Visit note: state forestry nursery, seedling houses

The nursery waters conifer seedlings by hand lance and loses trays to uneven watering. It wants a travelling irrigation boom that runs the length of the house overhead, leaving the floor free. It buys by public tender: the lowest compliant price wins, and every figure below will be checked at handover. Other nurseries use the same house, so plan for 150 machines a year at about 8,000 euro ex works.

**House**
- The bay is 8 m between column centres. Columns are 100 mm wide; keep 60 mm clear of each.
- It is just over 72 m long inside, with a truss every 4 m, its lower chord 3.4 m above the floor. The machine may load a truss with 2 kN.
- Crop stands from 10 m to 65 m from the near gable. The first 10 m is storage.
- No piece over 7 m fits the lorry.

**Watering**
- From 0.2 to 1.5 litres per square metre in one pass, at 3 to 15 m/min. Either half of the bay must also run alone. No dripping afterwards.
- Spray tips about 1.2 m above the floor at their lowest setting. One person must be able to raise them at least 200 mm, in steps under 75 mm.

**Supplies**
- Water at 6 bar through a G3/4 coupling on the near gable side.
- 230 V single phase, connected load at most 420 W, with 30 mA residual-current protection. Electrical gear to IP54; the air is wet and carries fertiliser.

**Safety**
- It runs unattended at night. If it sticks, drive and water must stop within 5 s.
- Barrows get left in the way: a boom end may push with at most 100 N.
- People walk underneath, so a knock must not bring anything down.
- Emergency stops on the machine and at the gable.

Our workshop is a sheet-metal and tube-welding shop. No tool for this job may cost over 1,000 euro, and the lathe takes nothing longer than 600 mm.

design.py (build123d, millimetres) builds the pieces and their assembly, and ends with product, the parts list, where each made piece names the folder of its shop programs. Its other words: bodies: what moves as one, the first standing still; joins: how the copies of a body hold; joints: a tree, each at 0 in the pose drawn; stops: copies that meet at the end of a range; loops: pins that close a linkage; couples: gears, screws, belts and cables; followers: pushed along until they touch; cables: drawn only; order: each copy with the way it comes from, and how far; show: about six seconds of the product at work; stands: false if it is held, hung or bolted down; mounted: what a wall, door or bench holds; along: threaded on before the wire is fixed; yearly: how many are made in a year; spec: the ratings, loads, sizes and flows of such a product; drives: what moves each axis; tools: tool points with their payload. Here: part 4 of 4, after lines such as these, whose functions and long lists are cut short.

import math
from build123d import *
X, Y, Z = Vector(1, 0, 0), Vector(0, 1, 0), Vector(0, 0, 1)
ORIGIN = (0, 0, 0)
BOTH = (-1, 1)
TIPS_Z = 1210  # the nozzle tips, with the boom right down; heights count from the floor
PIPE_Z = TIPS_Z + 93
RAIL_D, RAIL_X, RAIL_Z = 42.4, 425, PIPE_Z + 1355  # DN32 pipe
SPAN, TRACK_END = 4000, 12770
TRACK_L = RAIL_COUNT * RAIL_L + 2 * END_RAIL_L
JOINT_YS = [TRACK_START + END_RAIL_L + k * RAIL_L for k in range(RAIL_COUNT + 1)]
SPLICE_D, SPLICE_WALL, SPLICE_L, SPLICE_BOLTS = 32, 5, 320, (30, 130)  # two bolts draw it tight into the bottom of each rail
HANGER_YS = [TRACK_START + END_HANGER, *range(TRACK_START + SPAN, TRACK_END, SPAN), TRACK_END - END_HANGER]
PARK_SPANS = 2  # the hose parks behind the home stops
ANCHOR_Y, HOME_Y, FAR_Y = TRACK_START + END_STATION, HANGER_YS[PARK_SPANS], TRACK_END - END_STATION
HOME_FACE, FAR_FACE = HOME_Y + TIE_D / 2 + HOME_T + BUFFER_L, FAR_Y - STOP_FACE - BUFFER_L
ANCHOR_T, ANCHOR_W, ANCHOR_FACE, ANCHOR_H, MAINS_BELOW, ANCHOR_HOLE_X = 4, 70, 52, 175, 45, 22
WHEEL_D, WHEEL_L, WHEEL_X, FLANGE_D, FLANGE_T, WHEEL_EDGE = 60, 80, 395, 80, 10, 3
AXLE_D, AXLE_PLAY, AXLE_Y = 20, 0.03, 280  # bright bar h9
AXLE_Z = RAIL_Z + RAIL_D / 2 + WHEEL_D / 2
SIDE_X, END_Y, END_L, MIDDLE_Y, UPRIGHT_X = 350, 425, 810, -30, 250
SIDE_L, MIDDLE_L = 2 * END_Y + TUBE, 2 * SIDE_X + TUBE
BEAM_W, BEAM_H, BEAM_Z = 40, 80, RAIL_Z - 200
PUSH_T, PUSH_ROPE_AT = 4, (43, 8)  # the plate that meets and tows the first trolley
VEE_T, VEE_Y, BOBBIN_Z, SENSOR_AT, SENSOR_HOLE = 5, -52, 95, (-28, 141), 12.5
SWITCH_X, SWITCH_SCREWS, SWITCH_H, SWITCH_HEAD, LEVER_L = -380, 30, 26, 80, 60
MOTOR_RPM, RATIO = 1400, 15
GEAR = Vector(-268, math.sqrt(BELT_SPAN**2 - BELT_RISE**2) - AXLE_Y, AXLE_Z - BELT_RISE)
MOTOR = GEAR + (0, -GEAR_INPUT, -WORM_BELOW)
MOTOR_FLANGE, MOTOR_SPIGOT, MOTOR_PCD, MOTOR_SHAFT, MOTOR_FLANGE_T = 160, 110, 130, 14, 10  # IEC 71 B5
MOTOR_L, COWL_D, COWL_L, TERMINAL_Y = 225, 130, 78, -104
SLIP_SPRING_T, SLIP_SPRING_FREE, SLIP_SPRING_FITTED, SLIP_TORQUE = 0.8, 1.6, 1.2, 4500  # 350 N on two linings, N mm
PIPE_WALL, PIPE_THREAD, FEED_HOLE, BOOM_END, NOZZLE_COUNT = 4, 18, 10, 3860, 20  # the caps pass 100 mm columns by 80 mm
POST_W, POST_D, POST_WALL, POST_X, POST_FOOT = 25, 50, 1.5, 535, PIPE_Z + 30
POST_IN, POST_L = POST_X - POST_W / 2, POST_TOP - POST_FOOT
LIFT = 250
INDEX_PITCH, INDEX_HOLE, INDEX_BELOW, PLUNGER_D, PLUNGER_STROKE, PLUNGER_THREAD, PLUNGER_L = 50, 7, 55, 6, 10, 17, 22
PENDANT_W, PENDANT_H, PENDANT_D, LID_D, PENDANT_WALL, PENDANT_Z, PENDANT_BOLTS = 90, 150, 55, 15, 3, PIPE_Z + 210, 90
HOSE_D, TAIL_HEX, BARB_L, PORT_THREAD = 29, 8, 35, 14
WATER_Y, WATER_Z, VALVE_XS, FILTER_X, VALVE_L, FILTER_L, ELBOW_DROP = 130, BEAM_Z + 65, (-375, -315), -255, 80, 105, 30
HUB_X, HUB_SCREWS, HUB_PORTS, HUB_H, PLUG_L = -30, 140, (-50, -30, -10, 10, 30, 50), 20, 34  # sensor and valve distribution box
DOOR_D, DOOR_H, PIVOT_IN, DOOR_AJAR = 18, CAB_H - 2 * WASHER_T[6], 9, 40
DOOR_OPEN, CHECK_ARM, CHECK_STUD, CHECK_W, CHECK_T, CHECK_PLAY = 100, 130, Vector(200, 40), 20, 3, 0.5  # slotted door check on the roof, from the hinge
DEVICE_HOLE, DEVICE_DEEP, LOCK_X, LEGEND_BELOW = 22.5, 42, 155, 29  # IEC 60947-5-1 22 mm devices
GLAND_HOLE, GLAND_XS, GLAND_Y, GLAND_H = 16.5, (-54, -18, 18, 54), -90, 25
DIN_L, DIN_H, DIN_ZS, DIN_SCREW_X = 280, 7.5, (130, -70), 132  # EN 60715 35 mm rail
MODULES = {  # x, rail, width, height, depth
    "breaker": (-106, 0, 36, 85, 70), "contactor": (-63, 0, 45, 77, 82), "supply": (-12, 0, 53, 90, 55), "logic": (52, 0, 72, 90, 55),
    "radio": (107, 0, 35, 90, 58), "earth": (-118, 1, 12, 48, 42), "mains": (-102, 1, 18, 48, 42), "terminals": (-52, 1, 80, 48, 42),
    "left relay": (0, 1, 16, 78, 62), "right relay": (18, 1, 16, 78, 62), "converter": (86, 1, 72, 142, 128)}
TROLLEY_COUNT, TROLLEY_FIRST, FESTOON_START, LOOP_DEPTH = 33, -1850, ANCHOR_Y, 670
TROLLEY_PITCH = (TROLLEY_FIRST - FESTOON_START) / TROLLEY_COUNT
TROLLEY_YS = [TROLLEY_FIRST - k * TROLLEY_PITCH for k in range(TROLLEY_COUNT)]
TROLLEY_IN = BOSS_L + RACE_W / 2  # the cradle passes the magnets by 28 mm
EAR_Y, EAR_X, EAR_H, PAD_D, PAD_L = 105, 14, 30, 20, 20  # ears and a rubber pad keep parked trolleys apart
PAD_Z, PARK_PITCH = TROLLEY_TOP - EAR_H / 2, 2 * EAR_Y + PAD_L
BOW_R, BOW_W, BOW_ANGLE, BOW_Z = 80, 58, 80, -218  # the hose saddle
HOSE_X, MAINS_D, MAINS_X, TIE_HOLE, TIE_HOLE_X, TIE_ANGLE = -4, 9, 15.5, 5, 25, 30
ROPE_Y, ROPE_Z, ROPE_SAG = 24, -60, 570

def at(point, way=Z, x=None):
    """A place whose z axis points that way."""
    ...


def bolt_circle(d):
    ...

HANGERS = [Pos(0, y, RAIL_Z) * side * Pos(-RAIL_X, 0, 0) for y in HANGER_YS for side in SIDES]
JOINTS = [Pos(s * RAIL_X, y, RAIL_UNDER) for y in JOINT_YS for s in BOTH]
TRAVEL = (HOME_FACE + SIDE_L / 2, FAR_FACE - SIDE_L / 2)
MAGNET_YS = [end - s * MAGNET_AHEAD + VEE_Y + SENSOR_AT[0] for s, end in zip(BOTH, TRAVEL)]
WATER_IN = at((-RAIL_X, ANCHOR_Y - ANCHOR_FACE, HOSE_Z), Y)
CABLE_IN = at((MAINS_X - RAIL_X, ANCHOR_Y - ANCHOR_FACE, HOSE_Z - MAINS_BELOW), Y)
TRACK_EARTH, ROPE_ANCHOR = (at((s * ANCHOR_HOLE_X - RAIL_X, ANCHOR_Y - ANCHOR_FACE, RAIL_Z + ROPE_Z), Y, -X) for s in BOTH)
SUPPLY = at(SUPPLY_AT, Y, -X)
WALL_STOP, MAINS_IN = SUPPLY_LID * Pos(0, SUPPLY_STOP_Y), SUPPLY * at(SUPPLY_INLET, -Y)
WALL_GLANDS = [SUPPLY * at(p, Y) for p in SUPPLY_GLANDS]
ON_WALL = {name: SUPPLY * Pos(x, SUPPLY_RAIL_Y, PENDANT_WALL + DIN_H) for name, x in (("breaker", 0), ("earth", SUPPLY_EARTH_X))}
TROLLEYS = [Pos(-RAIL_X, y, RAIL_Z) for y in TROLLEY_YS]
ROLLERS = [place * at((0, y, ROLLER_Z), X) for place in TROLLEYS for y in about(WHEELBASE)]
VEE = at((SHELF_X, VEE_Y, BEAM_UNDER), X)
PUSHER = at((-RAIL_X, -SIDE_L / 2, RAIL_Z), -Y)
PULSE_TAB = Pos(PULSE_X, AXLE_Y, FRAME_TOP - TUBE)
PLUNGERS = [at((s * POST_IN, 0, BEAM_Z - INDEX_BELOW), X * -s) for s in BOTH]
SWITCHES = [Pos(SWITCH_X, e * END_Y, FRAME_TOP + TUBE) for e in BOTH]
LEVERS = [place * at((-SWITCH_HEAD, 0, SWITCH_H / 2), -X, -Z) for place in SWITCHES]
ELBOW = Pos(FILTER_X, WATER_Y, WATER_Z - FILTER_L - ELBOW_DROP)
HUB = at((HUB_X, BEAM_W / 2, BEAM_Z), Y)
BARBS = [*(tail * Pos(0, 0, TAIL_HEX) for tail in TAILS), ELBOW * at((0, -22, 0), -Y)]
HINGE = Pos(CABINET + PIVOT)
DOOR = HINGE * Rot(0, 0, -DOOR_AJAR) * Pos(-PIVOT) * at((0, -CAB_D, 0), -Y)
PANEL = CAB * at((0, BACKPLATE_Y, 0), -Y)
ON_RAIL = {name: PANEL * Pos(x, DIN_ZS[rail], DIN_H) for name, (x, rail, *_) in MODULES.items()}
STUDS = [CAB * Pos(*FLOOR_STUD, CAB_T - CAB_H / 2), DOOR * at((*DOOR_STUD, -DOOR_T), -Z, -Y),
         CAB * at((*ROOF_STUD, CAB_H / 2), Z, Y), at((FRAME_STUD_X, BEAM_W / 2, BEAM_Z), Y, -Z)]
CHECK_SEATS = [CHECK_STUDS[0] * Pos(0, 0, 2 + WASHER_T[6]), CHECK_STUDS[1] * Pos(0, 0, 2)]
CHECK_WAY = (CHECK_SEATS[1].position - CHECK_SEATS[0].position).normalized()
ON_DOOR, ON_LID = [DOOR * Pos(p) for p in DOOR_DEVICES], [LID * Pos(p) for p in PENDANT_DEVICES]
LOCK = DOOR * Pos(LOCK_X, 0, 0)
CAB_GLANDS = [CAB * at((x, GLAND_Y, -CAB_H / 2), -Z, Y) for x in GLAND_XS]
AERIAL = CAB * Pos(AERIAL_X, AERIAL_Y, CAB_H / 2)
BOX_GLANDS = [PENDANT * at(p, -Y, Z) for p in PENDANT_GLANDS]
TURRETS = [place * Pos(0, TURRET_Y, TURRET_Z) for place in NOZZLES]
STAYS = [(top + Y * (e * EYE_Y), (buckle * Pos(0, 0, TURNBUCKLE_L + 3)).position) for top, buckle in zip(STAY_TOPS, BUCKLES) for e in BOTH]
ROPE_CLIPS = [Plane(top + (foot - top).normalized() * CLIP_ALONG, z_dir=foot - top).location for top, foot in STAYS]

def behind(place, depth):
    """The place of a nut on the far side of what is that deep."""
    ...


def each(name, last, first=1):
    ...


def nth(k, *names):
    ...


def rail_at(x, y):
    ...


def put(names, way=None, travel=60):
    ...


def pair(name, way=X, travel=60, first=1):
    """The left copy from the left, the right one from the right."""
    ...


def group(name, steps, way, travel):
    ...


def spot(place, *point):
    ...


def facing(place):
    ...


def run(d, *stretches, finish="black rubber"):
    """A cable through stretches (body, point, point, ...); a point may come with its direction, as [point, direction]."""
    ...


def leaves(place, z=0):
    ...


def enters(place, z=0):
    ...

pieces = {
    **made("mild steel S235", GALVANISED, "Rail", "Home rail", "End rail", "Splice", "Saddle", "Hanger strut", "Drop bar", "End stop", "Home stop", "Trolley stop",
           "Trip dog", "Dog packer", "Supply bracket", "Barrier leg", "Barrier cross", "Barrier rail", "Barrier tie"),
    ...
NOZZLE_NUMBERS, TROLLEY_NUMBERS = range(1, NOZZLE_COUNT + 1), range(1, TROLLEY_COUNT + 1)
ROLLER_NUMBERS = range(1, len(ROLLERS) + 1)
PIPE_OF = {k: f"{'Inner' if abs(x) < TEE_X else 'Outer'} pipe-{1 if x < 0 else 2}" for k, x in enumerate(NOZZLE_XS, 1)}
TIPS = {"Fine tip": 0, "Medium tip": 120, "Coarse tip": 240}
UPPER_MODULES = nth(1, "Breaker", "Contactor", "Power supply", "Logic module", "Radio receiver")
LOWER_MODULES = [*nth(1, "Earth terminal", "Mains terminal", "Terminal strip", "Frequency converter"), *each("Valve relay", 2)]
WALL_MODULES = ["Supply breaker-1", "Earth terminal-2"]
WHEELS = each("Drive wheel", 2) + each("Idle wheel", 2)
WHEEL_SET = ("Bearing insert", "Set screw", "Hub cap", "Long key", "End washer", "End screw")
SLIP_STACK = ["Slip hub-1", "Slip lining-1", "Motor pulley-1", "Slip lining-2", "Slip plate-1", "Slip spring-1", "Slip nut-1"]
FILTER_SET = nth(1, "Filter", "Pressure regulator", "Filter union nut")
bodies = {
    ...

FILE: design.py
    "carriage": [
        *nth(1, "Cross beam", "Middle tube", "Motor plate", "Shelf", "Sensor bracket", "Manifold bracket", "Belt", "Reducer case", "Motor stator", "Fan cowl", "Rating plate",
             "Reducer hanger", "Jack screw", "Jack nut", "Cable bobbin", "Bobbin bolt", "Marker sensor", "Distribution box", "Manifold", "Inlet elbow", "Gauge bush",
             "Pressure gauge", "Cabinet shell", "Cabinet floor", "Cabinet roof", "Hinge washer", "Backplate", "Hose hanger", "Hose hanger nut",
             "Push plate", "Sensor tab", "Stall sensor", "Aerial", "Aerial nut"),
        *(copy for k in (1, 3, 4) for copy in nth(k, "Earth stud", "Earth lug", "Earth nut")), *nth(2, "Check stud", "Check nut"),
        *(copy for name in ("End plate", "Frame strut", "Upright", "Side beam", "End tube", "Gusset", "Limit switch", "Switch head", "Box screw", "Manifold bolt",
                            "Manifold washer", "Manifold nut", "Box nut", "Solenoid valve", "Valve union nut", "Hinge tab", "Hinge pin", "Cabinet strap", "DIN rail",
                            "Plunger body", "Plunger nut") for copy in each(name, 2)),
        *(copy for name in ("Pillow block", "Guide shoe", "Flange screw", "Flange nut", "Reducer screw", "Mount washer", "Mount bolt", "Mount nut", "Switch screw", "Strap bolt", "Strap nut",
                            "Switch nut", "Strap sleeve", "Cabinet bolt", "Cabinet seal", "DIN rail nut", "Keeper", "Sensor nut",
                            "Cabinet nut", "Backplate nut", "DIN rail screw", "Gland", "Gland nut", "Post U-bolt") for copy in each(name, 4)),
        *(copy for name in ("Block sleeve", "Block washer", "Block bolt", "Block nut", "Shoe sleeve", "Shoe bolt", "Post nut") for copy in each(name, 8)),
        *FILTER_SET, *each("Union nipple", 3), *each("Flat seal", 3),
        *each("Cable plug", len(HUB_PORTS)), *each("Hose tail", 3, 2), *each("Hose clip", 3, 2), "Hose clip-6", *UPPER_MODULES, *LOWER_MODULES],
    "drive axle": [*nth(1, "Axle", "Pulley", "Short key", "Spacer", *WHEEL_SET), *nth(2, *WHEEL_SET), *WHEELS[:2], *each("Tyre", 2)],
    "idle axle": ["Axle-2", "Pulse collar-1", *each("Spacer", 3, 2), *nth(3, *WHEEL_SET), *nth(4, *WHEEL_SET), *WHEELS[2:]],
    "reducer output": ["Worm wheel-1", "Output shaft-1", *SLIP_STACK, "Slip bush-1", "Short key-2", *nth(5, "Long key", "End washer", "End screw"), *nth(6, "End washer", "End screw")],
    "rotor": ["Motor rotor-1", "Worm-1"],
    "home lever": ["Switch lever-1"],
    "far lever": ["Switch lever-2"],
    "left pin": ["Plunger pin-1"],
    "right pin": ["Plunger pin-2"],
    "door": [*nth(1, "Door", "Door gasket", "Type plate", "Lock housing", "Power lamp", "Run button", "Run button cap"), *each("Valve button", 2), *each("Valve button cap", 2),
             *each("Device nut", 5), *each("Legend plate", 4), *nth(2, "Earth stud", "Earth lug", "Earth nut"), *nth(1, "Check stud", "Check washer", "Check nut")],
    "door check": ["Door check-1"],
    "lock": nth(1, "Lock barrel", "Lock cam", "Cam screw"),
    "boom": [
        *nth(1, "Joiner", "Pendant box", "Pendant lid", "Gland plug", "Stop button", "Stop button cap", "Speed knob"),
        *(copy for name in ("Post", "Spreader", "Height stop screw", "Height stop nut", "Post foot", "Pipe U-bolt", "Inner pipe", "Feed tee", "Outer pipe", "Flush cap",
                            "Pendant seal", "Pendant screw", "Pendant nut") for copy in each(name, 2)),
        *(copy for name in ("Foot sleeve", "Foot bolt", "Foot nut", "Pipe nut", "Eye sleeve", "Eye bolt",
                            "Eye nut", "Stay clamp", "Turnbuckle", "Stay bolt", "Stay nut", "Lid screw") for copy in each(name, 4)),
        *(copy for name in ("Nozzle body", "Spigot seal", "Nozzle strap", "Strap pin", "Strap screw") for copy in each(name, NOZZLE_COUNT)),
        *each("Rope clip", 8), *each("Flat seal", 5, 4), *each("Hose tail", 5, 4), *each("Hose clip", 5, 4), *each("Gland", 6, 5), *each("Gland nut", 6, 5),
        *each("Run button", 3, 2), *each("Run button cap", 3, 2), *each("Device nut", 9, 6), *each("Legend plate", 8, 5)],
    **{f"turret {k}": nth(k, "Turret", *TIPS) for k in NOZZLE_NUMBERS},
    **{f"trolley {k}": [*nth(k, "Trolley cradle", "Hose saddle", "Trolley cheek", "Trolley buffer"),
                        *(copy for j in (2 * k - 1, 2 * k) for copy in nth(j, "Trolley bearing inner", "Trolley sleeve", "Wheel stud", "Trolley bolt"))] for k in TROLLEY_NUMBERS},
    **{f"trolley wheel {k}": nth(k, "Trolley wheel", "Trolley bearing outer") for k in ROLLER_NUMBERS},
}

joins = [
    # MIG fillets on the hangers and the barrier, TIG on stainless and on the cabinet, drawn-arc studs. Trolley bolts and End, Set, Reducer and Cam screws take thread locker.
    # Taper pipe threads take PTFE tape in plastics; between metals, anaerobic sealant with its activator, which also holds the nozzles pointing down.
    # What is opened in service (unions, flush caps, water coupling) seals dry, on a flat gasket squeezed by a fifth.
    *([f"Hook-{k}", other, "weld"] for k in range(1, len(HANGERS) + 1) for other in (f"Saddle-{k}", f"Hanger strut-{(k + 1) // 2}")),
    *([f"{name}-{k}", other, "weld"] for k in (1, 2) for name, other in (
        ("End plate", "Cross beam-1"), ("Frame strut", "Cross beam-1"), ("Upright", "Cross beam-1"), ("Upright", "Middle tube-1"), ("Side beam", f"Frame strut-{k}"),
        ("Side beam", "Middle tube-1"), ("Side beam", "End tube-1"), ("Side beam", "End tube-2"), ("Gusset", f"Side beam-{k}"), ("Gusset", f"Frame strut-{k}"), ("Spreader", f"Post-{k}"))),
    *([f"Home stop-{k}", f"Hanger strut-{PARK_SPANS + 1}", "weld"] for k in (1, 2)),
    *([f"Barrier leg-{k}", other, "weld"] for k in range(1, 9) for other in (f"Barrier cross-{(k + 1) // 2}", f"Barrier tie-{(k + 1) // 2}", f"Barrier tie-{(k + 1) // 2 + 4}")),
    *([f"Barrier rail-{n + 2 * k - e}", f"Barrier leg-{leg}", "weld"] for n in (0, 4) for k in (1, 2) for e in (0, 1) for leg in (n + k, n + k + 2)),
    *([copy, f"Trolley cradle-{k}", "weld"] for k in TROLLEY_NUMBERS for copy in (f"Hose saddle-{k}", *each("Wheel stud", 2 * k, 2 * k - 1))),
    *([f"Keeper-{k}", other, "weld"] for k in range(1, 5) for other in (f"End tube-{(k + 1) // 2}", f"Side beam-{2 - k % 2}")),
    ["Push plate-1", "End tube-1", "weld"], ["Sensor tab-1", "Side beam-2", "weld"],
    ["Motor plate-1", "Side beam-1", "weld"], ["Motor plate-1", "Middle tube-1", "weld"], ["Shelf-1", "Cross beam-1", "weld"], ["Sensor bracket-1", "Shelf-1", "weld"],
    ["Manifold bracket-1", "Cross beam-1", "weld"], ["Cabinet floor-1", "Cabinet shell-1", "weld"], ["Cabinet roof-1", "Cabinet shell-1", "weld"],
    ["Hinge tab-1", "Cabinet floor-1", "weld"], ["Hinge tab-2", "Cabinet roof-1", "weld"], ["Earth stud-1", "Cabinet floor-1", "weld"], ["Earth stud-2", "Door-1", "weld"],
    ["Earth stud-3", "Cabinet roof-1", "weld"], ["Earth stud-4", "Cross beam-1", "weld"], ["Check stud-1", "Door-1", "weld"], ["Check stud-2", "Cabinet roof-1", "weld"],
    *([f"Hinge pin-{k}", f"Hinge tab-{k}", "press"] for k in (1, 2)),
    *([f"Hub cap-{k}", wheel, "press"] for k, wheel in enumerate(WHEELS, 1)),
    *([f"Switch nut-{k}", f"End tube-{(k + 1) // 2}", "crimp"] for k in range(1, 5)), ["Hose hanger nut-1", "Cross beam-1", "crimp"],
    *([f"{nut}-{k}", tube, "crimp"] for k in (1, 2) for nut, tube in (("Box nut", "Cross beam-1"), ("Height stop nut", f"Post-{k}"), ("Pendant nut", "Post-2"))),
    *([f"Tyre-{k}", f"Drive wheel-{k}", "glue"] for k in (1, 2)),
    *([f"Trolley bearing outer-{k}", f"Trolley wheel-{k}", "snap"] for k in ROLLER_NUMBERS),  # pressed past the bead by its outer ring
    *([f"Trolley buffer-{k}", f"Trolley cheek-{k}", "snap"] for k in TROLLEY_NUMBERS),
    ["Slip bush-1", "Motor pulley-1", "press"],
    ["Gland plug-1", "Gland-6", "press"],  # the gland's seal grips it
    ["Door gasket-1", "Door-1", "glue"], ["Type plate-1", "Door-1", "glue"], ["Pulse collar-1", "Axle-2", "clamp"],
    *([f"Legend plate-{k}", "Door-1" if k < 5 else "Pendant lid-1", "glue"] for k in range(1, 9)),
    *([f"Marker magnet-{k}", rail_at(-RAIL_X, y), "magnet"] for k, y in enumerate(MAGNET_YS, 1)),
    *([module, "DIN rail-1", "snap"] for module in UPPER_MODULES), *([module, "DIN rail-2", "snap"] for module in LOWER_MODULES),
    *([module, "Supply box-1", "snap"] for module in WALL_MODULES),
    *([f"{name}-{k}", PIPE_OF[k], "clamp"] for k in NOZZLE_NUMBERS for name in ("Nozzle body", "Nozzle strap")),
    *([f"Strap pin-{k}", f"Nozzle body-{k}", "press"] for k in NOZZLE_NUMBERS),
    *([f"{tip}-{k}", f"Turret-{k}", "snap"] for k in NOZZLE_NUMBERS for tip in TIPS),  # quarter-turn bayonets
    *([f"Stay clamp-{k}", pipe, "clamp"] for k, pipe in enumerate(("Outer pipe-1", "Inner pipe-1", "Inner pipe-2", "Outer pipe-2"), 1)),
    *([f"Pipe U-bolt-{k}", f"Inner pipe-{k}", "clamp"] for k in (1, 2)),
]


def joint(name, kind, on, point, axis, moves=None, **more):
    return {"name": name, "type": kind, "on": on, "moves": moves or name, "at": point, "axis": axis, **more}

# Ropes tow the trolleys out one after another, and the push plate gathers them buffer to buffer; here each takes an even share of the travel
PARKED_YS = [HOME_FACE - PUSH_T + EAR_Y - k * (PARK_PITCH + 1) for k in TROLLEY_NUMBERS]
TOWED = {k: (parked - y) / TRAVEL[0] for k, y, parked in zip(TROLLEY_NUMBERS, TROLLEY_YS, PARKED_YS)}
PINS_OUT = {"left pin": PLUNGER_STROKE, "right pin": PLUNGER_STROKE}
joints = [
    joint("travel", "slide", "track", (0, 0, AXLE_Z), Y, "carriage", range=TRAVEL),
    joint("drive axle", "hinge", "carriage", (0, -AXLE_Y, AXLE_Z), -X),
    joint("idle axle", "hinge", "carriage", (0, AXLE_Y, AXLE_Z), -X),
    joint("reducer output", "hinge", "carriage", GEAR, -X),
    joint("rotor", "hinge", "carriage", MOTOR, Y),
    joint("height", "slide", "carriage", (0, 0, BEAM_Z), Z, "boom", range=[0, LIFT], holds_by=["Post U-bolt-1", "Post-1"], after=PINS_OUT),
    *(joint(name, "slide", "carriage", place.position, facing(place), range=[0, PLUNGER_STROKE]) for name, place in zip(PINS_OUT, PLUNGERS)),
    joint("home lever", "hinge", "carriage", LEVERS[0].position, X, range=[0, 70]),
    joint("far lever", "hinge", "carriage", LEVERS[1].position, -X, range=[0, 70]),
    joint("door", "hinge", "carriage", HINGE.position, -Z, range=[-DOOR_AJAR, DOOR_OPEN - DOOR_AJAR], holds_by="hand"),
    joint("door check", "hinge", "door", CHECK_SEATS[0].position, Z),
    joint("lock", "hinge", "door", LOCK.position, facing(LOCK), range=[0, 90], holds_by=["Lock housing-1", "Lock barrel-1"]),
    *(joint(f"turret {k}", "hinge", "boom", place.position, Y, holds_by=nth(k, "Nozzle body", "Turret")) for k, place in enumerate(TURRETS, 1)),
    *(joint(f"trolley {k}", "slide", "track", place.position, Y, range=[TOWED[k] * end for end in TRAVEL]) for k, place in enumerate(TROLLEYS, 1)),
    *(joint(f"trolley wheel {k}", "hinge", f"trolley {(k + 1) // 2}", place.position, -X) for k, place in enumerate(ROLLERS, 1)),
]

couples = [
    {"follows": "drive axle", "drive": "travel", "ratio": 360 / (math.pi * WHEEL_D), "between": ["Tyre-1", rail_at(-RAIL_X, -AXLE_Y)], "friction": True},
    {"follows": "idle axle", "drive": "travel", "ratio": 360 / (math.pi * WHEEL_D), "between": ["Idle wheel-1", rail_at(-RAIL_X, AXLE_Y)], "friction": True},
    {"follows": "reducer output", "drive": "drive axle", "between": ["Motor pulley-1", "Pulley-1"], "belt": "Belt-1"},
    {"follows": "rotor", "drive": "reducer output", "ratio": RATIO, "between": ["Worm-1", "Worm wheel-1"], "unit": True},
    *({"follows": f"trolley {k}", "drive": "travel", "ratio": share, "cable": True} for k, share in TOWED.items()),
]


def over_saddle(place, x, d, angle):
    """The point and direction of a hose or cable on a trolley's saddle, that far past its crown."""
    return [spot(place, x, 0, BOW_Z) + (Z * (BOW_R + d / 2)).rotate(Axis.X, -angle), Y.rotate(Axis.X, -angle)]


def festoon(x, d, *start):
    """The stretches of a hose or cable that hangs in loops of 2.3 m; gathered, they end above the nozzle tips at any height of the boom."""
    stretches = [("track", *start, [start[-1][0] + (0, 95, -55), Y.rotate(Axis.X, -60)])]
    for k, place in reversed(list(enumerate(TROLLEYS, 1))):
        over = [over_saddle(place, x, d, angle) for angle in ((-60, 0, TIE_ANGLE) if k == 1 else (-60, 0, 60))]
        stretches.append((f"trolley {k}", [over[1][0] - (0, TROLLEY_PITCH / 2, LOOP_DEPTH), Y], *over))
    return stretches


def rope_end(k, way, dip=1.4):
    """A tow rope's way out of the front or rear hole of a trolley."""
    return [[spot(TROLLEYS[k - 1], TROLLEY_IN, way * ROPE_Y, ROPE_Z), X], [spot(TROLLEYS[k - 1], TROLLEY_IN + 14, way * (ROPE_Y + 12), ROPE_Z - 12 * dip), Vector(0, way, -dip)]]


def tow_rope(k):
    """The rope of 2.12 m behind a trolley: shorter than the loops, so that hose and cable are never pulled."""
    start = ("track", leaves(ROPE_ANCHOR, -ANCHOR_T), [spot(ROPE_ANCHOR, 0, -12, 20), (0, 1, -1.4)]) if k == TROLLEY_COUNT else (f"trolley {k + 1}", *rope_end(k + 1, 1))
    lowest = spot(TROLLEYS[k - 1], TROLLEY_IN + 14, -TROLLEY_PITCH / 2, ROPE_Z - ROPE_SAG)
    return run(3, start, (f"trolley {k}", [lowest, Y], *([point, -way] for point, way in rope_end(k, -1)[::-1])), finish="stainless steel")


def top(name, x=0, out=20, side=1, rail=ON_RAIL):
    """A terminal on a module's upper face."""
    return rail[name] * at((x, side * MODULES[name][3] / 2, out), Y * side)


def foot(name, x=0, out=20, rail=ON_RAIL):
    return top(name, x, out, -1, rail)


def wire(colour, start, end, *via, d=3, body="carriage", panel=PANEL):
    return run(d, (body, leaves(start), *(spot(panel, *p) for p in via), enters(end)), finish=colour + " plastic")


def wall_wire(colour, start, end, *via):
    return wire(colour, start, end, *via, body="track", panel=SUPPLY)


def door_lead(k, device):
    x = SLACK_X + k * SLACK_PITCH
    return run(4, ("carriage", leaves(top("terminals", 5 * k - 34, 22)), spot(PANEL, x + 35, 10, 55), [spot(PANEL, x, SLACK_TOP, 80), -Z], [spot(PANEL, x, SLACK_LOW, 120), -Y]),
               ("door", [spot(DOOR, x, SLACK_TOP, -40), Z], spot(device, -24, -15, -66 - 3 * k), leaves(device, -DEVICE_DEEP)), finish=SIGNAL + " plastic")


def into_cabinet(k):
    return enters(CAB_GLANDS[k], GLAND_H + 5), enters(CAB_GLANDS[k], -14)


def to_port(k, *points):
    return run(4.5, ("carriage", *points, enters(HUB * Pos(HUB_PORTS[k], 0, HUB_H), PLUG_L)))


def tie(body, place, *points, colour="white"):
    """A cable tie through points (x, y, heading) of the place's plane."""
    marks = [[spot(place, x, y), facing(place * at(ORIGIN, X.rotate(Axis.Z, heading)))] for x, y, heading in points]
    return run(2, (body, *marks, marks[0]), finish=colour + " plastic")


HOSE_TIES, TIE_PLAY = [Vector(s * POST_X, 40, TIPS_Z + 660) for s in BOTH], 2
SUPPLY_TIES = [Plane((-325, -690, TIPS_Z + 1020), z_dir=(0.1, 1, 0.05), x_dir=(1, -0.1, 0)).location, Plane((-295, -350, TIPS_Z + 1085), z_dir=(0.1, 1, 0.23), x_dir=(1, -0.1, 0)).location]
POST_LOOP = [(14, 22, 90), (0, 27, 180), (-14, 22, 270), (-14, -22, 270), (0, -27, 0), (14, -22, 90)]
CORD_PLAY = 12  # in the upper cord's eye, for the head of the height stop screw
hoses = [  # reinforced EPDM, 19 mm bore, 16 bar
    run(HOSE_D, *festoon(HOSE_X, HOSE_D, leaves(BARBS[0]), leaves(BARBS[0], BARB_L)),
        ("carriage", (-385, -1310, 1120), (-355, -1035, 1050), *map(leaves, SUPPLY_TIES), [Vector(FILTER_X, -15, ELBOW.position.Z), Y], enters(BARBS[5], BARB_L), enters(BARBS[5]))),
    run(HOSE_D, ("carriage", leaves(BARBS[1]), leaves(BARBS[1], 60), (-420, 105, 1030), (-520, 48, 815), [HOSE_TIES[0], -Z], [(-585, 42, 475), (-2, 0, -3)]),
        ("boom", [(-1110, 0, 250), (-10, -1, -1)], (-1440, -38, 270), (-1595, -22, 265), enters(BARBS[3], BARB_L), enters(BARBS[3]))),
    run(HOSE_D, ("carriage", leaves(BARBS[2]), leaves(BARBS[2], 60), (-365, 120, 965), [(-245, 90, 822), X], (-90, 70, 900), (200, 70, 995)),
        ("boom", (490, 50, 875), [HOSE_TIES[1], -Z], (635, 42, 480), (880, 30, 270), (1130, 0, 215), (1410, -38, 255), (1595, -22, 262), enters(BARBS[4], BARB_L), enters(BARBS[4]))),
]
# One rope runs from eye to eye through each turnbuckle; its turned-back ends are left out
stays = [run(3, ("boom", upper, clip.position, lower), finish="blackened steel") for (upper, lower), clip in zip(STAYS, ROPE_CLIPS)]
# The tow ropes' crimped eyes are left out
tow_ropes = [run(3, ("trolley 1", *rope_end(1, 1, 0)), ("carriage", enters(PUSHER * Pos(PUSH_ROPE_AT))), finish="stainless steel"), *map(tow_rope, TROLLEY_NUMBERS)]
ties = [
    # The left hose is too short above its tie to rise with the boom: the tie stays with the hose, and the post slides through it.
    *(tie(body, Pos(p), (16, 0, 90), (0, 16, 180), (-16, 0, 270), (-14 - play, -61, 270), (-8, -67 - play, 0), (8, -67 - play, 0), (14 + play, -61, 90))
      for body, p, play in zip(("carriage", "boom"), HOSE_TIES, (TIE_PLAY, 0))),
    *(tie("carriage", place, (16, 0, 90), (0, 16, 180), (-16, 0, 270), (0, -26, 0)) for place in SUPPLY_TIES),
    *(tie("boom", Pos(-POST_X, 0, TIPS_Z + z), *POST_LOOP) for z in (815, 858)),
    tie("boom", Pos(POST_IN, 0, PENDANT_Z - 5), (26.5, 23, 100), (0, 46.5, 170), (-68, 46.5, 180), (-71.5, 43, 270), (-71.5, -43, 270), (-68, -46.5, 0), (0, -46.5, 10), (26.5, -23, 80), colour="black"),
    *(tie(f"trolley {k}", place * Pos(0, 0, BOW_Z) * Rot(s * TIE_ANGLE, 0, 0) * at(Z * BOW_R, -Y), (TIE_HOLE_X, -1, 90), (8, 25, 130), (HOSE_X, 30.5, 180), (-20, 15, 265),
          (-21.5, -1, 270), (-17, -3.5, 0), (21, -3.5, 0)) for k, place in enumerate(TROLLEYS, 1) for s in BOTH),
    # Two cords keep the cable loop off the cabinet; the post slides through their eyes.
    *(tie("carriage", Pos(-POST_X, 0, TIPS_Z + z), *((x + play * (x > 0), y, heading) for x, y, heading in POST_LOOP)) for z, play in ((620, 0), (1150, CORD_PLAY))),
    run(4, ("carriage", (2 - POST_IN, 0, 620), (-440, -20, 610), (-320, -55, 630))),
    run(4, ("carriage", (2 + CORD_PLAY - POST_IN, 0, 1150), (-440, -30, 1158), (-330, -75, 1145)))]

# Supply rails
#   230 V AC, 10 A, on the wall: Mains inlet > Supply breaker (30 mA, main switch) > Wall stop > trailing cable H07RN-F 3G1.5
#     on the carriage: trailing cable > Mains terminal > Breaker > Power supply, and > Contactor > Frequency converter (5.5 A in)
#   3 x 230 V AC, 2.5 A: Frequency converter > motor cable 4G1.5 > motor, 1.4 A rated and 2.1 A peak
#   24 V DC, 2.5 A, fused 2 A: Power supply > Logic module and Radio receiver, and > Terminal strip > coils, lamp and valves, 1.1 A in all
#   Earth: Mains inlet > Earth terminal on the wall > Earth bolt of the track, and by the tow ropes every trolley
#     trailing cable > Earth terminal in the cabinet > backplate, studs of the floor and the door; roof stud > frame stud
#     Earth terminal in the cabinet > Frequency converter > motor cable > motor
# Loads and inputs
#   Solenoid valves, 0.33 A each: Logic module Q1, Q2 > Valve relays > trunk cable 12 x 0.5 > Distribution box ports 1 and 2
#   Marker sensor: port 3 > trunk cable > I1, which starts a 1 s ramp of 147 mm
#   Stall sensor: port 6 > trunk cable > I3, a pulse every 24 mm; 2 s of running without one stops the motor and shuts the valves
#   Run and Valve buttons of the door > door leads > I4 to I6; Power lamp on 24 V; Aerial > coaxial lead > Radio receiver > I9 to I12
#   Pendant cable 8 x 0.5: its two Run buttons > I7, I8; Speed knob (10 V, wiper, 0 V) > Terminal strip > control lead 5 x 0.25 > the converter's 0 to 10 V input
#   Limit switches, ports 4 and 5: Q3 > opening contact at the home end > control lead > the converter's reverse input and I13; Q4 > that at the far end >
#   forward input and I14. Each bars its own direction only, so the carriage can back off a dog but never drive on into it.
#   Stop circuit: the Stop button lies in series with the Contactor's coil (Q5), which cuts the converter's supply; its auxiliary contacts drop the
#   converter's enable and tell I2. The Wall stop cuts both poles of the trailing cable, and the valves shut. After either, only a Run button starts again.
BROWN, BLUE, EARTH, RED, SIGNAL = "#6b4226", "#2a5fb4", "#8fb52c", "#b0202a", "grey"
LUG_END = at((22, 0, 4), X)
SLACK_X, SLACK_PITCH, SLACK_TOP, SLACK_LOW = -155, 6, -20, -110  # the door's leads hang in a loop beside the hinge, which gives as it opens
machine_cables = [
    run(MAINS_D, *festoon(MAINS_X, MAINS_D, [spot(WALL_STOP, -10, 0, -36), X], [spot(SUPPLY, -42, -40, 34), Z], leaves(WALL_GLANDS[0], -14), leaves(WALL_GLANDS[0], 600),
                          spot(CABLE_IN, -70, 0, -65), leaves(CABLE_IN, -16), leaves(CABLE_IN, GLAND_H + 20)),
        ("carriage", (-365, -1310, 1150), (-350, -1035, 1090), *(leaves(place * Pos(0, -20)) for place in SUPPLY_TIES), (-285, -150, 1168), (-335, -65, 1130), (-320, -60, 905),
         (-335, -60, 670), (-290, -60, 608), (-185, -60, 588), (-90, -55, 598), *into_cabinet(0), enters(foot("mains")))),
    run(9, ("carriage", [spot(HUB, -HUB_SCREWS / 2 - 8, 0, 12), -X], [Vector(-185, 32, BEAM_Z), -X], [(-222, 32, 1205), -Z], (-235, 30, 1050), (-275, 22, 850),
            (-300, 0, 680), (-262, -20, 592), (-150, -30, 568), (-50, -38, 585), *into_cabinet(1), enters(foot("terminals", -14)))),
    run(8, ("carriage", leaves(foot("terminals", 8)), leaves(CAB_GLANDS[2], -14), leaves(CAB_GLANDS[2], GLAND_H + 5), (30, -30, 555)),
        ("boom", (42, -30, 380), (100, -30, 250), (240, -34, 170), (380, -34, 112), (465, -24, 140), enters(BOX_GLANDS[0], GLAND_H + 5), enters(BOX_GLANDS[0], -43))),
    run(9, ("carriage", [MOTOR + (60, TERMINAL_Y, -80), X], [(-174, -296, 1208), Y], [(-212, -262, 1202), -X], (-256, -240, 1162), (-252, -131, 1030), (-260, -47, 955), (-265, 5, 860),
            (-300, -25, 680), (-255, -45, 595), (-130, -60, 570), (15, -62, 590), *into_cabinet(3), enters(foot("converter", -15, 72)))),
    to_port(0, [Vector(VALVE_XS[1], WATER_Y + 51, WATER_Z), Z], (-285, 181, 1338), (-130, 150, 1278)),
    to_port(1, [Vector(VALVE_XS[0], WATER_Y + 51, WATER_Z), Z], (-340, 188, 1346), (-270, 190, 1342), (-112, 156, 1283)),
    to_port(2, leaves(VEE * Pos(SENSOR_AT), 16), (-340, -66, 1338), (-295, -35, 1305), (-235, -26, 1295), (-205, 10, 1295), (-150, 62, 1296), (-68, 112, 1280)),
    to_port(3, [spot(SWITCHES[0], 35, 0, SWITCH_H / 2), X], (-318, -390, 1498), [(-318, -290, 1472), Y], [(-318, -120, 1472), Y], [(-305, MIDDLE_Y, 1506), Y],
            (-280, 15, 1470), (-250, 22, 1390), (-190, 45, 1322), (-54, 118, 1290)),
    to_port(4, [spot(SWITCHES[1], 35, 0, SWITCH_H / 2), X], (-318, 390, 1498), [(-318, 290, 1472), -Y], (-315, 110, 1470), (-272, 38, 1450), (-242, 24, 1392),
            (-185, 45, 1328), (-36, 120, 1296)),
    to_port(5, enters(PULSE_TAB, -16), (310, 250, 1400), [(330, 160, 1445), -Y], (310, 50, 1445), (255, 22, 1390), (195, 45, 1322), (55, 118, 1290)),
]
cabinet_wires = [
    run(3, ("carriage", leaves(STUDS[2] * LUG_END), (55, 66, 1190), enters(STUDS[3] * LUG_END)), finish=EARTH + " plastic"),
    wire(EARTH, foot("mains", 4, 8), foot("earth", 0, 8), (-108, -106, 15)),
    wire(EARTH, STUDS[0] * LUG_END, foot("earth", 0, 22), (-92, -222, 68)),
    wire(EARTH, top("earth", 0, 8), top("converter", -30, 44), (-100, -15, 8), (-20, -5, 8), (25, 16, 14), (48, 19, 42)),
    *(w for colour, x in ((BROWN, -5), (BLUE, 5)) for w in (
        wire(colour, top("mains", x), foot("breaker", x)),
        wire(colour, top("breaker", x, 42 + x), top("contactor", x, 42 + x), (x - 84, 194, 50 + x)),
        wire(colour, top("breaker", x, 20 + x), top("supply", x - 12, 20 + x), (x - 65, 204, 28 + x)),
        wire(colour, foot("contactor", x, 52 + x), top("converter", x - 15, 62 + x), (x, 48, 66 + x)))),
    *(w for colour, x in ((RED, -4), (BLUE, 4)) for w in (
        wire(colour, foot("supply", x - 10), top("terminals", x + 6)),
        wire(colour, top("supply", x + 14, 20 + x), top("logic", x - 20, 20 + x), (x + 17, 194, 28 + x)),
        wire(colour, top("supply", x + 14, 34), top("radio", -x, 34), (55, 214 - x, 42)))),
    wire(SIGNAL, top("logic", 16), top("radio"), (88, 198, 28), d=5),
    wire("black", behind(AERIAL, 12), top("radio", 12, 27), (152, 215, 100), (126, 205, 45)),
    wire(SIGNAL, foot("logic", -28, 12), top("terminals", 28, 12), d=6),
    wire(SIGNAL, foot("logic", 24, 30), top("converter", 18, 50), d=5),
    wire(SIGNAL, top("terminals", 35, 22), top("converter", 26, 90), (-8, -5, 70), (40, 25, 100), (92, 30, 100), d=5),
    wire(SIGNAL, foot("contactor", 0, 12), top("terminals", -8, 12), d=4),
    wire(SIGNAL, foot("contactor", 15, 36), top("converter", 4, 44), (20, 60, 50), d=4),
    wire(SIGNAL, foot("logic", -16, 30), top("left relay", 0, 30), d=4),
    wire(SIGNAL, foot("logic", -6, 30), top("right relay", 0, 30), d=4),
    *(w for colour, out in ((RED, 10), (BLUE, 20)) for w in (
        wire(colour, foot("left relay", 0, out), foot("terminals", 28, out), (-13, -124, DIN_H + out)),
        wire(colour, foot("right relay", 0, out), foot("terminals", 20, out), (-8, -134, DIN_H + out)))),
]
wall_wires = [
    *(w for colour, x in ((BROWN, -4), (BLUE, 4)) for w in (
        wall_wire(colour, behind(MAINS_IN * Pos(-3, x), DEVICE_DEEP), top("breaker", -x, 20 + x, rail=ON_WALL), (25, -20, 30 + x), (25, 70, 30 + x), (12, 88, 30 + x)),
        wall_wire(colour, foot("breaker", x, 28, ON_WALL), WALL_STOP * at((x, 9, -36), Y)))),
    wall_wire(EARTH, behind(MAINS_IN * Pos(5, 0), DEVICE_DEEP), foot("earth", rail=ON_WALL)),
    wall_wire(EARTH, top("earth", 0, 8, rail=ON_WALL), WALL_GLANDS[0] * at((MAINS_D / 2, 0, -20), X), (22, 98, 20)),
    run(5, ("track", leaves(top("earth", rail=ON_WALL)), leaves(WALL_GLANDS[1], -14), leaves(WALL_GLANDS[1], 700), enters(behind(TRACK_EARTH, ANCHOR_T) * LUG_END)), finish=EARTH + " plastic"),
]
door_leads = [
    *(door_lead(k, place) for k, place in enumerate(ON_DOOR)),
    run(3, ("carriage", leaves(top("earth", 0, 22)), spot(PANEL, -130, -25, 55), spot(PANEL, -145, -150, 105)),
        ("door", spot(STUDS[1], 52, 0, 28), enters(STUDS[1] * LUG_END)), finish=EARTH + " plastic"),
]
pendant_leads = [
    run(2, ("boom", enters(ON_LID[3] * Pos(x, x), -DEVICE_DEEP), (spot(ON_LID[3], x, x, -58) + spot(place, x, x, -58)) / 2, leaves(place * Pos(x, x), -DEVICE_DEEP)), finish=colour + " plastic")
    for place, cores in zip(ON_LID, (2, 2, 3)) for colour, x in ((RED, -3), (BLUE, 3), (SIGNAL, 0))[:cores]]
cables = hoses + stays + tow_ropes + ties + machine_cables + cabinet_wires + wall_wires + door_leads + pendant_leads


def hanger_steps(n):
    k = 2 * n - 1
    return [put(f"Hanger strut-{n}"), *pair("Hook", X, 90, k), put(each("Saddle", k + 1, k), Z, 20), *([put(each("Home stop", 2), Y, 20)] if n == PARK_SPANS + 1 else []),
            *pair("Drop bar", Y, 20, k), *pair("Hanger bolt", Y, 45, k), *pair("Hanger nut", -Y, 25, k)]


def axle_steps(n):
    k = 2 * n - 1
    inside = [put("Short key-1", Z, 10), put("Pulley-1", -X, 110), put("Spacer-1", X, 110)] if n == 1 else pair("Spacer", X, 110, 2)
    # A tyre is stretched over the wheel's lip.
    tyred = [step for j, s in enumerate(BOTH, 1) for step in group(f"drive wheel {j}", [put(f"Drive wheel-{j}"), put(f"Tyre-{j}", X * s, 80)], X * s, 90)]
    return [put(f"Axle-{n}"), *([put("Pulse collar-1", X, 180)] if n == 2 else []),
            put(nth(k, "Pillow block", "Bearing insert"), -X, 150), put(nth(k + 1, "Pillow block", "Bearing insert"), X, 150),
            put(each("Set screw", k + 1, k), Z, 30), *inside, put(each("Long key", k + 1, k), Z, 30),
            *(tyred if n == 1 else pair("Idle wheel", X, 90)), *pair("End washer", X, 30, k), *pair("End screw", X, 40, k), *pair("Hub cap", X, 20, k)]


def trolley_steps(k):
    """The cheek with its wheels hooks over the rail, clear of the hangers; its bolts draw the cradle on."""
    def both(name):
        return each(name, 2 * k, 2 * k - 1)

    wheels = [step for j in (2 * k - 1, 2 * k) for step in group(
        f"trolley wheel {j}", [put(f"Trolley wheel-{j}"), put(nth(j, "Trolley bearing inner", "Trolley bearing outer"), X)], X, 80)]
    cheek = [put(f"Trolley cheek-{k}"), put(f"Trolley buffer-{k}", Y, 20), put(both("Trolley bolt"), -X), put(both("Trolley sleeve"), X), *wheels]
    aside = [Y * (2 * PARK_PITCH) for y in HANGER_YS if abs(y - TROLLEY_YS[k - 1]) < PARK_PITCH]
    return [{"group": f"cheek {k}", "steps": cheek}, {"put": [f"@cheek {k}"], "path": [*aside, (Z * 90).rotate(Axis.Y, -38)]},
            *group(f"cradle {k}", [put(f"Trolley cradle-{k}"), put([f"Hose saddle-{k}", *both("Wheel stud")], -X, 20)], X, 80)]


frame_steps = [
    put("Cross beam-1"), *pair("End plate"), put("Manifold bracket-1", Y), put("Shelf-1", -Z), put("Sensor bracket-1", Z), put(each("Frame strut", 2), Z), put(each("Upright", 2), Z),
    put(each("Side beam", 2), Z), put("Motor plate-1", Z, 80), put("Middle tube-1", Z), put(each("End tube", 2), Z), *pair("Gusset", X, 20), put("Earth stud-4", Y),
    put(each("Keeper", 2), Y), put(each("Keeper", 4, 3), -Y), put("Push plate-1", -Y), put("Sensor tab-1", -Z)]
slip_steps = [
    put(SLIP_STACK[0]), put(SLIP_STACK[1], X, 40), *group("motor pulley", [put(SLIP_STACK[2]), put("Slip bush-1", -X, 20)], X, 40), *(put(copy, X, 40) for copy in SLIP_STACK[3:])]
gearmotor_steps = [
    put(nth(1, "Reducer case", "Worm wheel", "Worm")), put(nth(1, "Motor stator", "Motor rotor", "Fan cowl", "Rating plate"), -Y),
    *({"put": [f"{name}-{k}"], "path": [Y * out, X * math.copysign(80, x)]} for name, out in (("Flange screw", 33), ("Flange nut", -17)) for k, (x, _) in enumerate(bolt_circle(MOTOR_PCD), 1)),
    put("Reducer hanger-1", -X, 100), put(each("Reducer screw", 4), -X),
    *group("output shaft", [put("Output shaft-1"), put(["Long key-5", "Short key-2"], Z), *group("slip hub", slip_steps, -X, 60),
                            put("End washer-6", -X), put("End screw-6", -X)], -X, 100),
    put("End washer-5", X), put("End screw-5", X)]
water_steps = [
    put("Manifold-1"), put(each("Union nipple", 3), -Z), put("Gauge bush-1", X), put("Pressure gauge-1", X), put(each("Flat seal", 3), -Z),
    *(step for k in (1, 2) for step in group(f"valve {k}", [put(nth(k, "Solenoid valve", "Valve union nut")), put(f"Hose tail-{k + 1}", -Z)], -Z, 30)),
    *group("filter", [put(FILTER_SET), put("Inlet elbow-1", -Z)], -Z, 30)]
panel_steps = [put("Backplate-1"), put(each("DIN rail", 2), -Y), put(each("DIN rail screw", 4), -Y), put(each("DIN rail nut", 4), Y), put(UPPER_MODULES + LOWER_MODULES, -Y)]
door_steps = [
    put("Door-1"), put("Check stud-1", Z), put("Earth stud-2", -facing(DOOR)), put("Door gasket-1", -facing(DOOR)), put("Power lamp-1", facing(DOOR)),
    put(nth(1, "Run button", "Run button cap"), facing(DOOR)), *(put(nth(k, "Valve button", "Valve button cap"), facing(DOOR)) for k in (1, 2)),
    put(nth(1, "Lock housing", "Lock barrel"), facing(DOOR)), put(each("Device nut", 5), -facing(DOOR)), put("Lock cam-1", -facing(DOOR)), put("Cam screw-1", -facing(DOOR)),
    put([*each("Legend plate", 4), "Type plate-1"], facing(DOOR)), put("Earth lug-2", -facing(DOOR)), put("Earth nut-2", -facing(DOOR))]
cabinet_steps = [
    put("Cabinet shell-1"), put("Cabinet floor-1", -Z), put("Earth stud-1", Z), put("Cabinet roof-1", Z), *pair("Hinge tab", Z), put(["Earth stud-3", "Check stud-2"], Z),
    put("Aerial-1", Z), put("Aerial nut-1", -Z, 20),
    put(each("Gland", 4), -Z), put(each("Gland nut", 4), Z, 20), put(each("Cabinet strap", 2), Y), put(each("Cabinet bolt", 4), Y), put(each("Cabinet seal", 4), -Y), put(each("Cabinet nut", 4), -Y),
    *group("backplate", panel_steps, -Y, 220), put(each("Backplate nut", 4), -Y), put("Earth lug-1", Z, 20), put("Earth nut-1", Z, 20),
    put("Hinge washer-1", -Y, 30), *group("door", door_steps, -Y, 100), *pair("Hinge pin", Z, 20),
    put("Check washer-1", Z), put("Door check-1", Z), put(each("Check nut", 2), Z), put("Earth lug-3", Z), put("Earth nut-3", Z)]
carriage_steps = [
    *frame_steps, put(each("Block sleeve", 8), Z, 40), put(each("Strap sleeve", 4), Y, 50),
    put(each("Switch nut", 4), Z), put(each("Box nut", 2), Y), put("Hose hanger nut-1", -Z), put("Hose hanger-1", -Z),
    put("Cable bobbin-1", -X), put("Bobbin bolt-1", X, 25), put("Marker sensor-1", -X), *pair("Sensor nut", X, 20), put("Stall sensor-1", -Z), *pair("Sensor nut", Z, 40, 3),
    *(step for k, place in enumerate(PLUNGERS, 1) for step in group(
        f"plunger {k}", [put(nth(k, "Plunger body", "Plunger pin")), put(f"Plunger nut-{k}", -facing(place), 20)], facing(place), 20)),
    *group("drive axle", axle_steps(1), Z, 100), *group("idle axle", axle_steps(2), Z, 100),
    put(each("Block washer", 8), Z), put(each("Block bolt", 8), Z, 80), put(each("Block nut", 8), -Z, 30),
    put(each("Shoe sleeve", 4), -X), put(each("Guide shoe", 2), -X), put(each("Shoe bolt", 4), X),
    put(each("Shoe sleeve", 8, 5), X), put(each("Guide shoe", 4, 3), X), put(each("Shoe bolt", 8, 5), -X),
    *group("gearmotor", gearmotor_steps, -Z, 350), put(each("Mount washer", 4), Z), put(each("Mount bolt", 4), Z), {"put": each("Mount nut", 4), "path": [Z * -25, X * 200, Y * -500]},
    {"put": ["Belt-1"], "in_place": "wound"},  # endless: it slips over the wheel and the pulleys with the jack screw slack
    put("Jack nut-1", X), put("Jack screw-1", Y, 120),
    *(put(nth(k, "Limit switch", "Switch head", "Switch lever"), Z) for k in (1, 2)), put(each("Switch screw", 4), Z),
    put("Distribution box-1", Y), put(each("Box screw", 2), Y), put(each("Cable plug", len(HUB_PORTS)), Y), put("Earth lug-4", Y), put("Earth nut-4", Y),
    *group("cabinet", cabinet_steps, -Z, 150), put(each("Strap bolt", 4), -Y, 90), put(each("Strap nut", 4), Y, 25),
    *group("water group", water_steps, Y, 100), put(each("Manifold washer", 2), Y), put(each("Manifold bolt", 2), Y, 70), put(each("Manifold nut", 2), -Y, 20)]
nozzle_steps = [
    put(each("Spigot seal", NOZZLE_COUNT), -Z, 20), *(put(nth(k, "Nozzle body", "Turret"), -Z) for k in NOZZLE_NUMBERS),
    put(each("Nozzle strap", NOZZLE_COUNT), Z, 30), put(each("Strap pin", NOZZLE_COUNT), X, 30), put(each("Strap screw", NOZZLE_COUNT), Z, 40),
    *(put(each(tip, NOZZLE_COUNT), (-Z).rotate(Axis.Y, angle), 20) for tip, angle in TIPS.items())]
pipe_steps = [
    put("Joiner-1"), *pair("Inner pipe"), *pair("Stay clamp", X, 130, 2), *pair("Feed tee"), *pair("Outer pipe"), put("Stay clamp-1", -X, 730), put("Stay clamp-4", X, 730),
    *pair("Flat seal", X, 20, 4), *pair("Flush cap"), put(each("Hose tail", 5, 4), Z), *nozzle_steps, put(each("Turnbuckle", 4), Z), put(each("Stay bolt", 4), -Y), put(each("Stay nut", 4), Y)]
lid_steps = [
    put("Pendant lid-1"), put(nth(1, "Stop button", "Stop button cap"), -X), *(put(nth(k, "Run button", "Run button cap"), -X) for k in (2, 3)), put("Speed knob-1", -X),
    put(each("Device nut", 9, 6), X), put(each("Legend plate", 8, 5), -X)]
supply_steps = [
    put("Supply box-1"), put("Mains inlet-1", -Z), put("Device nut-10", Z, 45), put(each("Gland", 8, 7), Z), put(each("Gland nut", 8, 7), -Z, 15),
    put(WALL_MODULES, Y),
    *group("supply lid", [put(nth(1, "Supply lid", "Breaker flap")), put(nth(1, "Wall stop", "Wall stop cap"), Y), put("Device nut-11", -Y)], Y, 80), put(each("Lid screw", 8, 5), Y)]


def rail_steps(side):
    """Rails and splices of one side, from the near end on."""
    steps = [put(rail_at(BOTH[side], ANCHOR_Y), Z)]
    for n, y in enumerate(JOINT_YS):
        steps += [put(f"Splice-{2 * n + 1 + side}", Y, 180), {"put": [rail_at(BOTH[side], y + SPLICE_L)], "path": [Y * 180, Z * 60]}]
    return steps


def barrier_end_steps(n):
    return [put(f"Barrier leg-{2 * n - 1}"), put(f"Barrier cross-{n}", X), put(f"Barrier leg-{2 * n}", X), put(f"Barrier tie-{n}", -Z), put(f"Barrier tie-{n + 4}", Z)]


def barrier_steps(n):
    """One frame of the barrier, from its gable end on."""
    return [*barrier_end_steps(2 * n - 1), put(each("Barrier rail", 4 * n, 4 * n - 3), Y), *group(f"barrier end {2 * n}", barrier_end_steps(2 * n), Y, 60)]


order = [
    *(step for n in range(1, len(HANGER_YS) + 1) for step in group(f"hanger {n}", hanger_steps(n), -Z, 100)),
    *rail_steps(0), *rail_steps(1), put(each("Splice bolt", 4 * len(JOINTS)), -Z, 30), put(each("Rail bolt", 2 * len(HANGERS)), -Z, 30),
    *group("carriage", carriage_steps, Y, TRACK_END + SIDE_L),
    *(step for k in TROLLEY_NUMBERS for step in trolley_steps(k)),
    put([*each("End stop", 2), *each("Dog packer", 2), "Supply bracket-1"], -Z, 100), put(each("Marker magnet", 2), -Z, 15), put(each("Trip dog", 2), -Z), put("Trolley stop-1", Z, 30),
    put([*each("Stop bolt", 6), *each("Dog bolt", 4)], -Z, 70), put(each("Stop nut", 6), Z, 25),
    put(each("Buffer", 2), Y, 25), put(each("Buffer nut", 2), -Y, 25), put(each("Buffer", 4, 3), -Y, 25), put(each("Buffer nut", 4, 3), Y, 25),
    put(["Hose tail-1", "Gland-9", "Earth bolt-1"], Y, 20), put(["Coupling seal-1", "Gland nut-9", "Earth lug-5"], -Y, 20), put(["Water coupling-1", "Earth nut-5"], -Y, 20),
    *group("supply box", supply_steps, Y, 100),
    *(step for k, s in enumerate(BOTH, 1) for step in group(f"post {k}", [put(f"Post-{k}"), put(f"Spreader-{k}", Z)], X * s, 60)),
    put(each("Post U-bolt", 2), -X), put(each("Post nut", 4), X, 20), put(each("Post U-bolt", 4, 3), X), put(each("Post nut", 8, 5), -X, 20),
    *pair("Height stop nut", -X), *pair("Height stop screw", -X), put(each("Pendant nut", 2), -X),
    put(each("Foot sleeve", 2), X), put(each("Foot sleeve", 4, 3), -X), *pair("Post foot", -X),
    put(each("Foot bolt", 2), X), put(each("Foot nut", 2), -X), put(each("Foot bolt", 4, 3), -X), put(each("Foot nut", 4, 3), X),
    put(each("Eye sleeve", 4), -Z), put(each("Eye bolt", 4), -Z), put(each("Eye nut", 4), Z, 25),
    *group("spray pipe", pipe_steps, -Z, 200), put(each("Pipe U-bolt", 2), -Z, 80), put(each("Pipe nut", 4), Z, 20),
    *group("pendant box", [put("Pendant box-1"), put(each("Gland", 6, 5), -Z), put("Gland plug-1", -Z), put(each("Gland nut", 6, 5), Z, 15)], -X, 60),
    put(each("Pendant seal", 2), -X, 100), put(each("Pendant screw", 2), -X, 100), *group("pendant lid", lid_steps, -X, 80), put(each("Lid screw", 4), -X),
    *(put(f"Hose clip-{k}", facing(place), BARB_L) for k, place in enumerate(BARBS, 1)), put(each("Rope clip", 8), -Z),
    *(step for n in (1, 2) for step in group(f"barrier {n}", barrier_steps(n), Z, 100)),
]

SPEED = MOTOR_RPM / RATIO / 60 * math.pi * WHEEL_D  # 293 mm/s, 17.6 m/min at 50 Hz
product = {
    "name": "Greenhouse travelling irrigation boom",
    "yearly": 150,
    "pieces": pieces,
    "bodies": bodies,
    "joins": joins,
    "joints": joints,
    "couples": couples,
    "stops": [
        {"joint": "travel", "at": TRAVEL[0], "between": ["End tube-1", "Buffer-1"]}, {"joint": "travel", "at": TRAVEL[1], "between": ["End tube-2", "Buffer-4"]},
        {"joint": "height", "at": 0, "between": ["Spreader-1", "Post U-bolt-2"]}, {"joint": "height", "at": LIFT, "between": ["Height stop screw-1", "End plate-1"]},
        {"joint": "door", "at": -DOOR_AJAR, "between": ["Door gasket-1", "Cabinet shell-1"]}, {"joint": "door", "at": DOOR_OPEN - DOOR_AJAR, "between": ["Door check-1", "Check stud-2"]}],
    "loops": [{"type": "slot", "between": ["door check", "carriage"], "at": CHECK_SEATS[1].position, "axis": Z, "along": CHECK_WAY}],
    "followers": [{"joint": name, "between": nth(k, "Switch lever", "Trip dog"), "toward": -1} for k, name in enumerate(("home lever", "far lever"), 1)],
    # Motor and worm give 20 N m, of which the slip hub passes 4.5: 150 N at the rails, less than wet tyres grip. Drag and speeding up take 65 to 95 N.
    # A snagged boom end is left with 55 to 85 N, at most 145 MPa in the pipe's thread at the tee, until the stall sensor stops the motor.
    "drives": [{"joint": "travel", "by": ["Motor stator-1", "Motor rotor-1"], "rated": 133, "peak": SLIP_TORQUE / (WHEEL_D / 2), "speed": round(SPEED), "brake": False}],
    "tools": [{"on": "Joiner-1", "at": [0, 0, PIPE_Z], "payload_kg": 6}],  # the water on board
    "cables": cables,
    "order": order,
    "show": [
        {"move": {"door": -DOOR_AJAR, **PINS_OUT, **{f"turret {k}": 120 for k in NOZZLE_NUMBERS}}, "seconds": 0.8},
        {"move": {"lock": 90, "height": 3 * INDEX_PITCH}, "seconds": 0.8},
        {"move": dict.fromkeys(PINS_OUT, 0), "seconds": 0.2},
        {"move": {"travel": 9000}, "seconds": 2.5},
        {"move": {"travel": 0}, "seconds": 2.5}],
    "stands": False,
    "mounted": [*each("Drop bar", len(HANGERS)), "Supply box-1", *each("Barrier tie", 4)],
    "spec": {
        "grams": 854500,
        "size": [7740, TRACK_L, None], "volts": 230, "watts": 420, "ip": 54,
        "mates": [["Water coupling-1", "G3/4"]],
        # The house gives 6 bar at the coupling, and the regulator is set to 3 bar at the tips. The 78 m of hose lose 0.5 bar at the fine tips' 15.8 L/min and
        # 1.6 bar at the medium ones' 31.6. Coarse tips get 3 bar one section at a time (23.7 L/min); both together give 42 L/min at 2.4 bar.
        # The valves close in 2 s, which keeps the surge to 2 bar.
        "flows": [
            {"of": "water", "bar": 6, "in": spot(WATER_IN, 0, 0, -40), "out": spot(BARBS[0], 0, 0, BARB_L - 2), "bore": 14},
            {"of": "water", "bar": 6, "in": spot(BARBS[5], 0, 0, BARB_L - 2), "out": spot(BARBS[1], 0, 0, BARB_L - 2), "bore": 14},
            {"of": "water", "bar": 3, "in": spot(BARBS[3], 0, 0, BARB_L - 2), "out": spot(TURRETS[5], 0, 0, -45), "bore": 4}],
    },
}
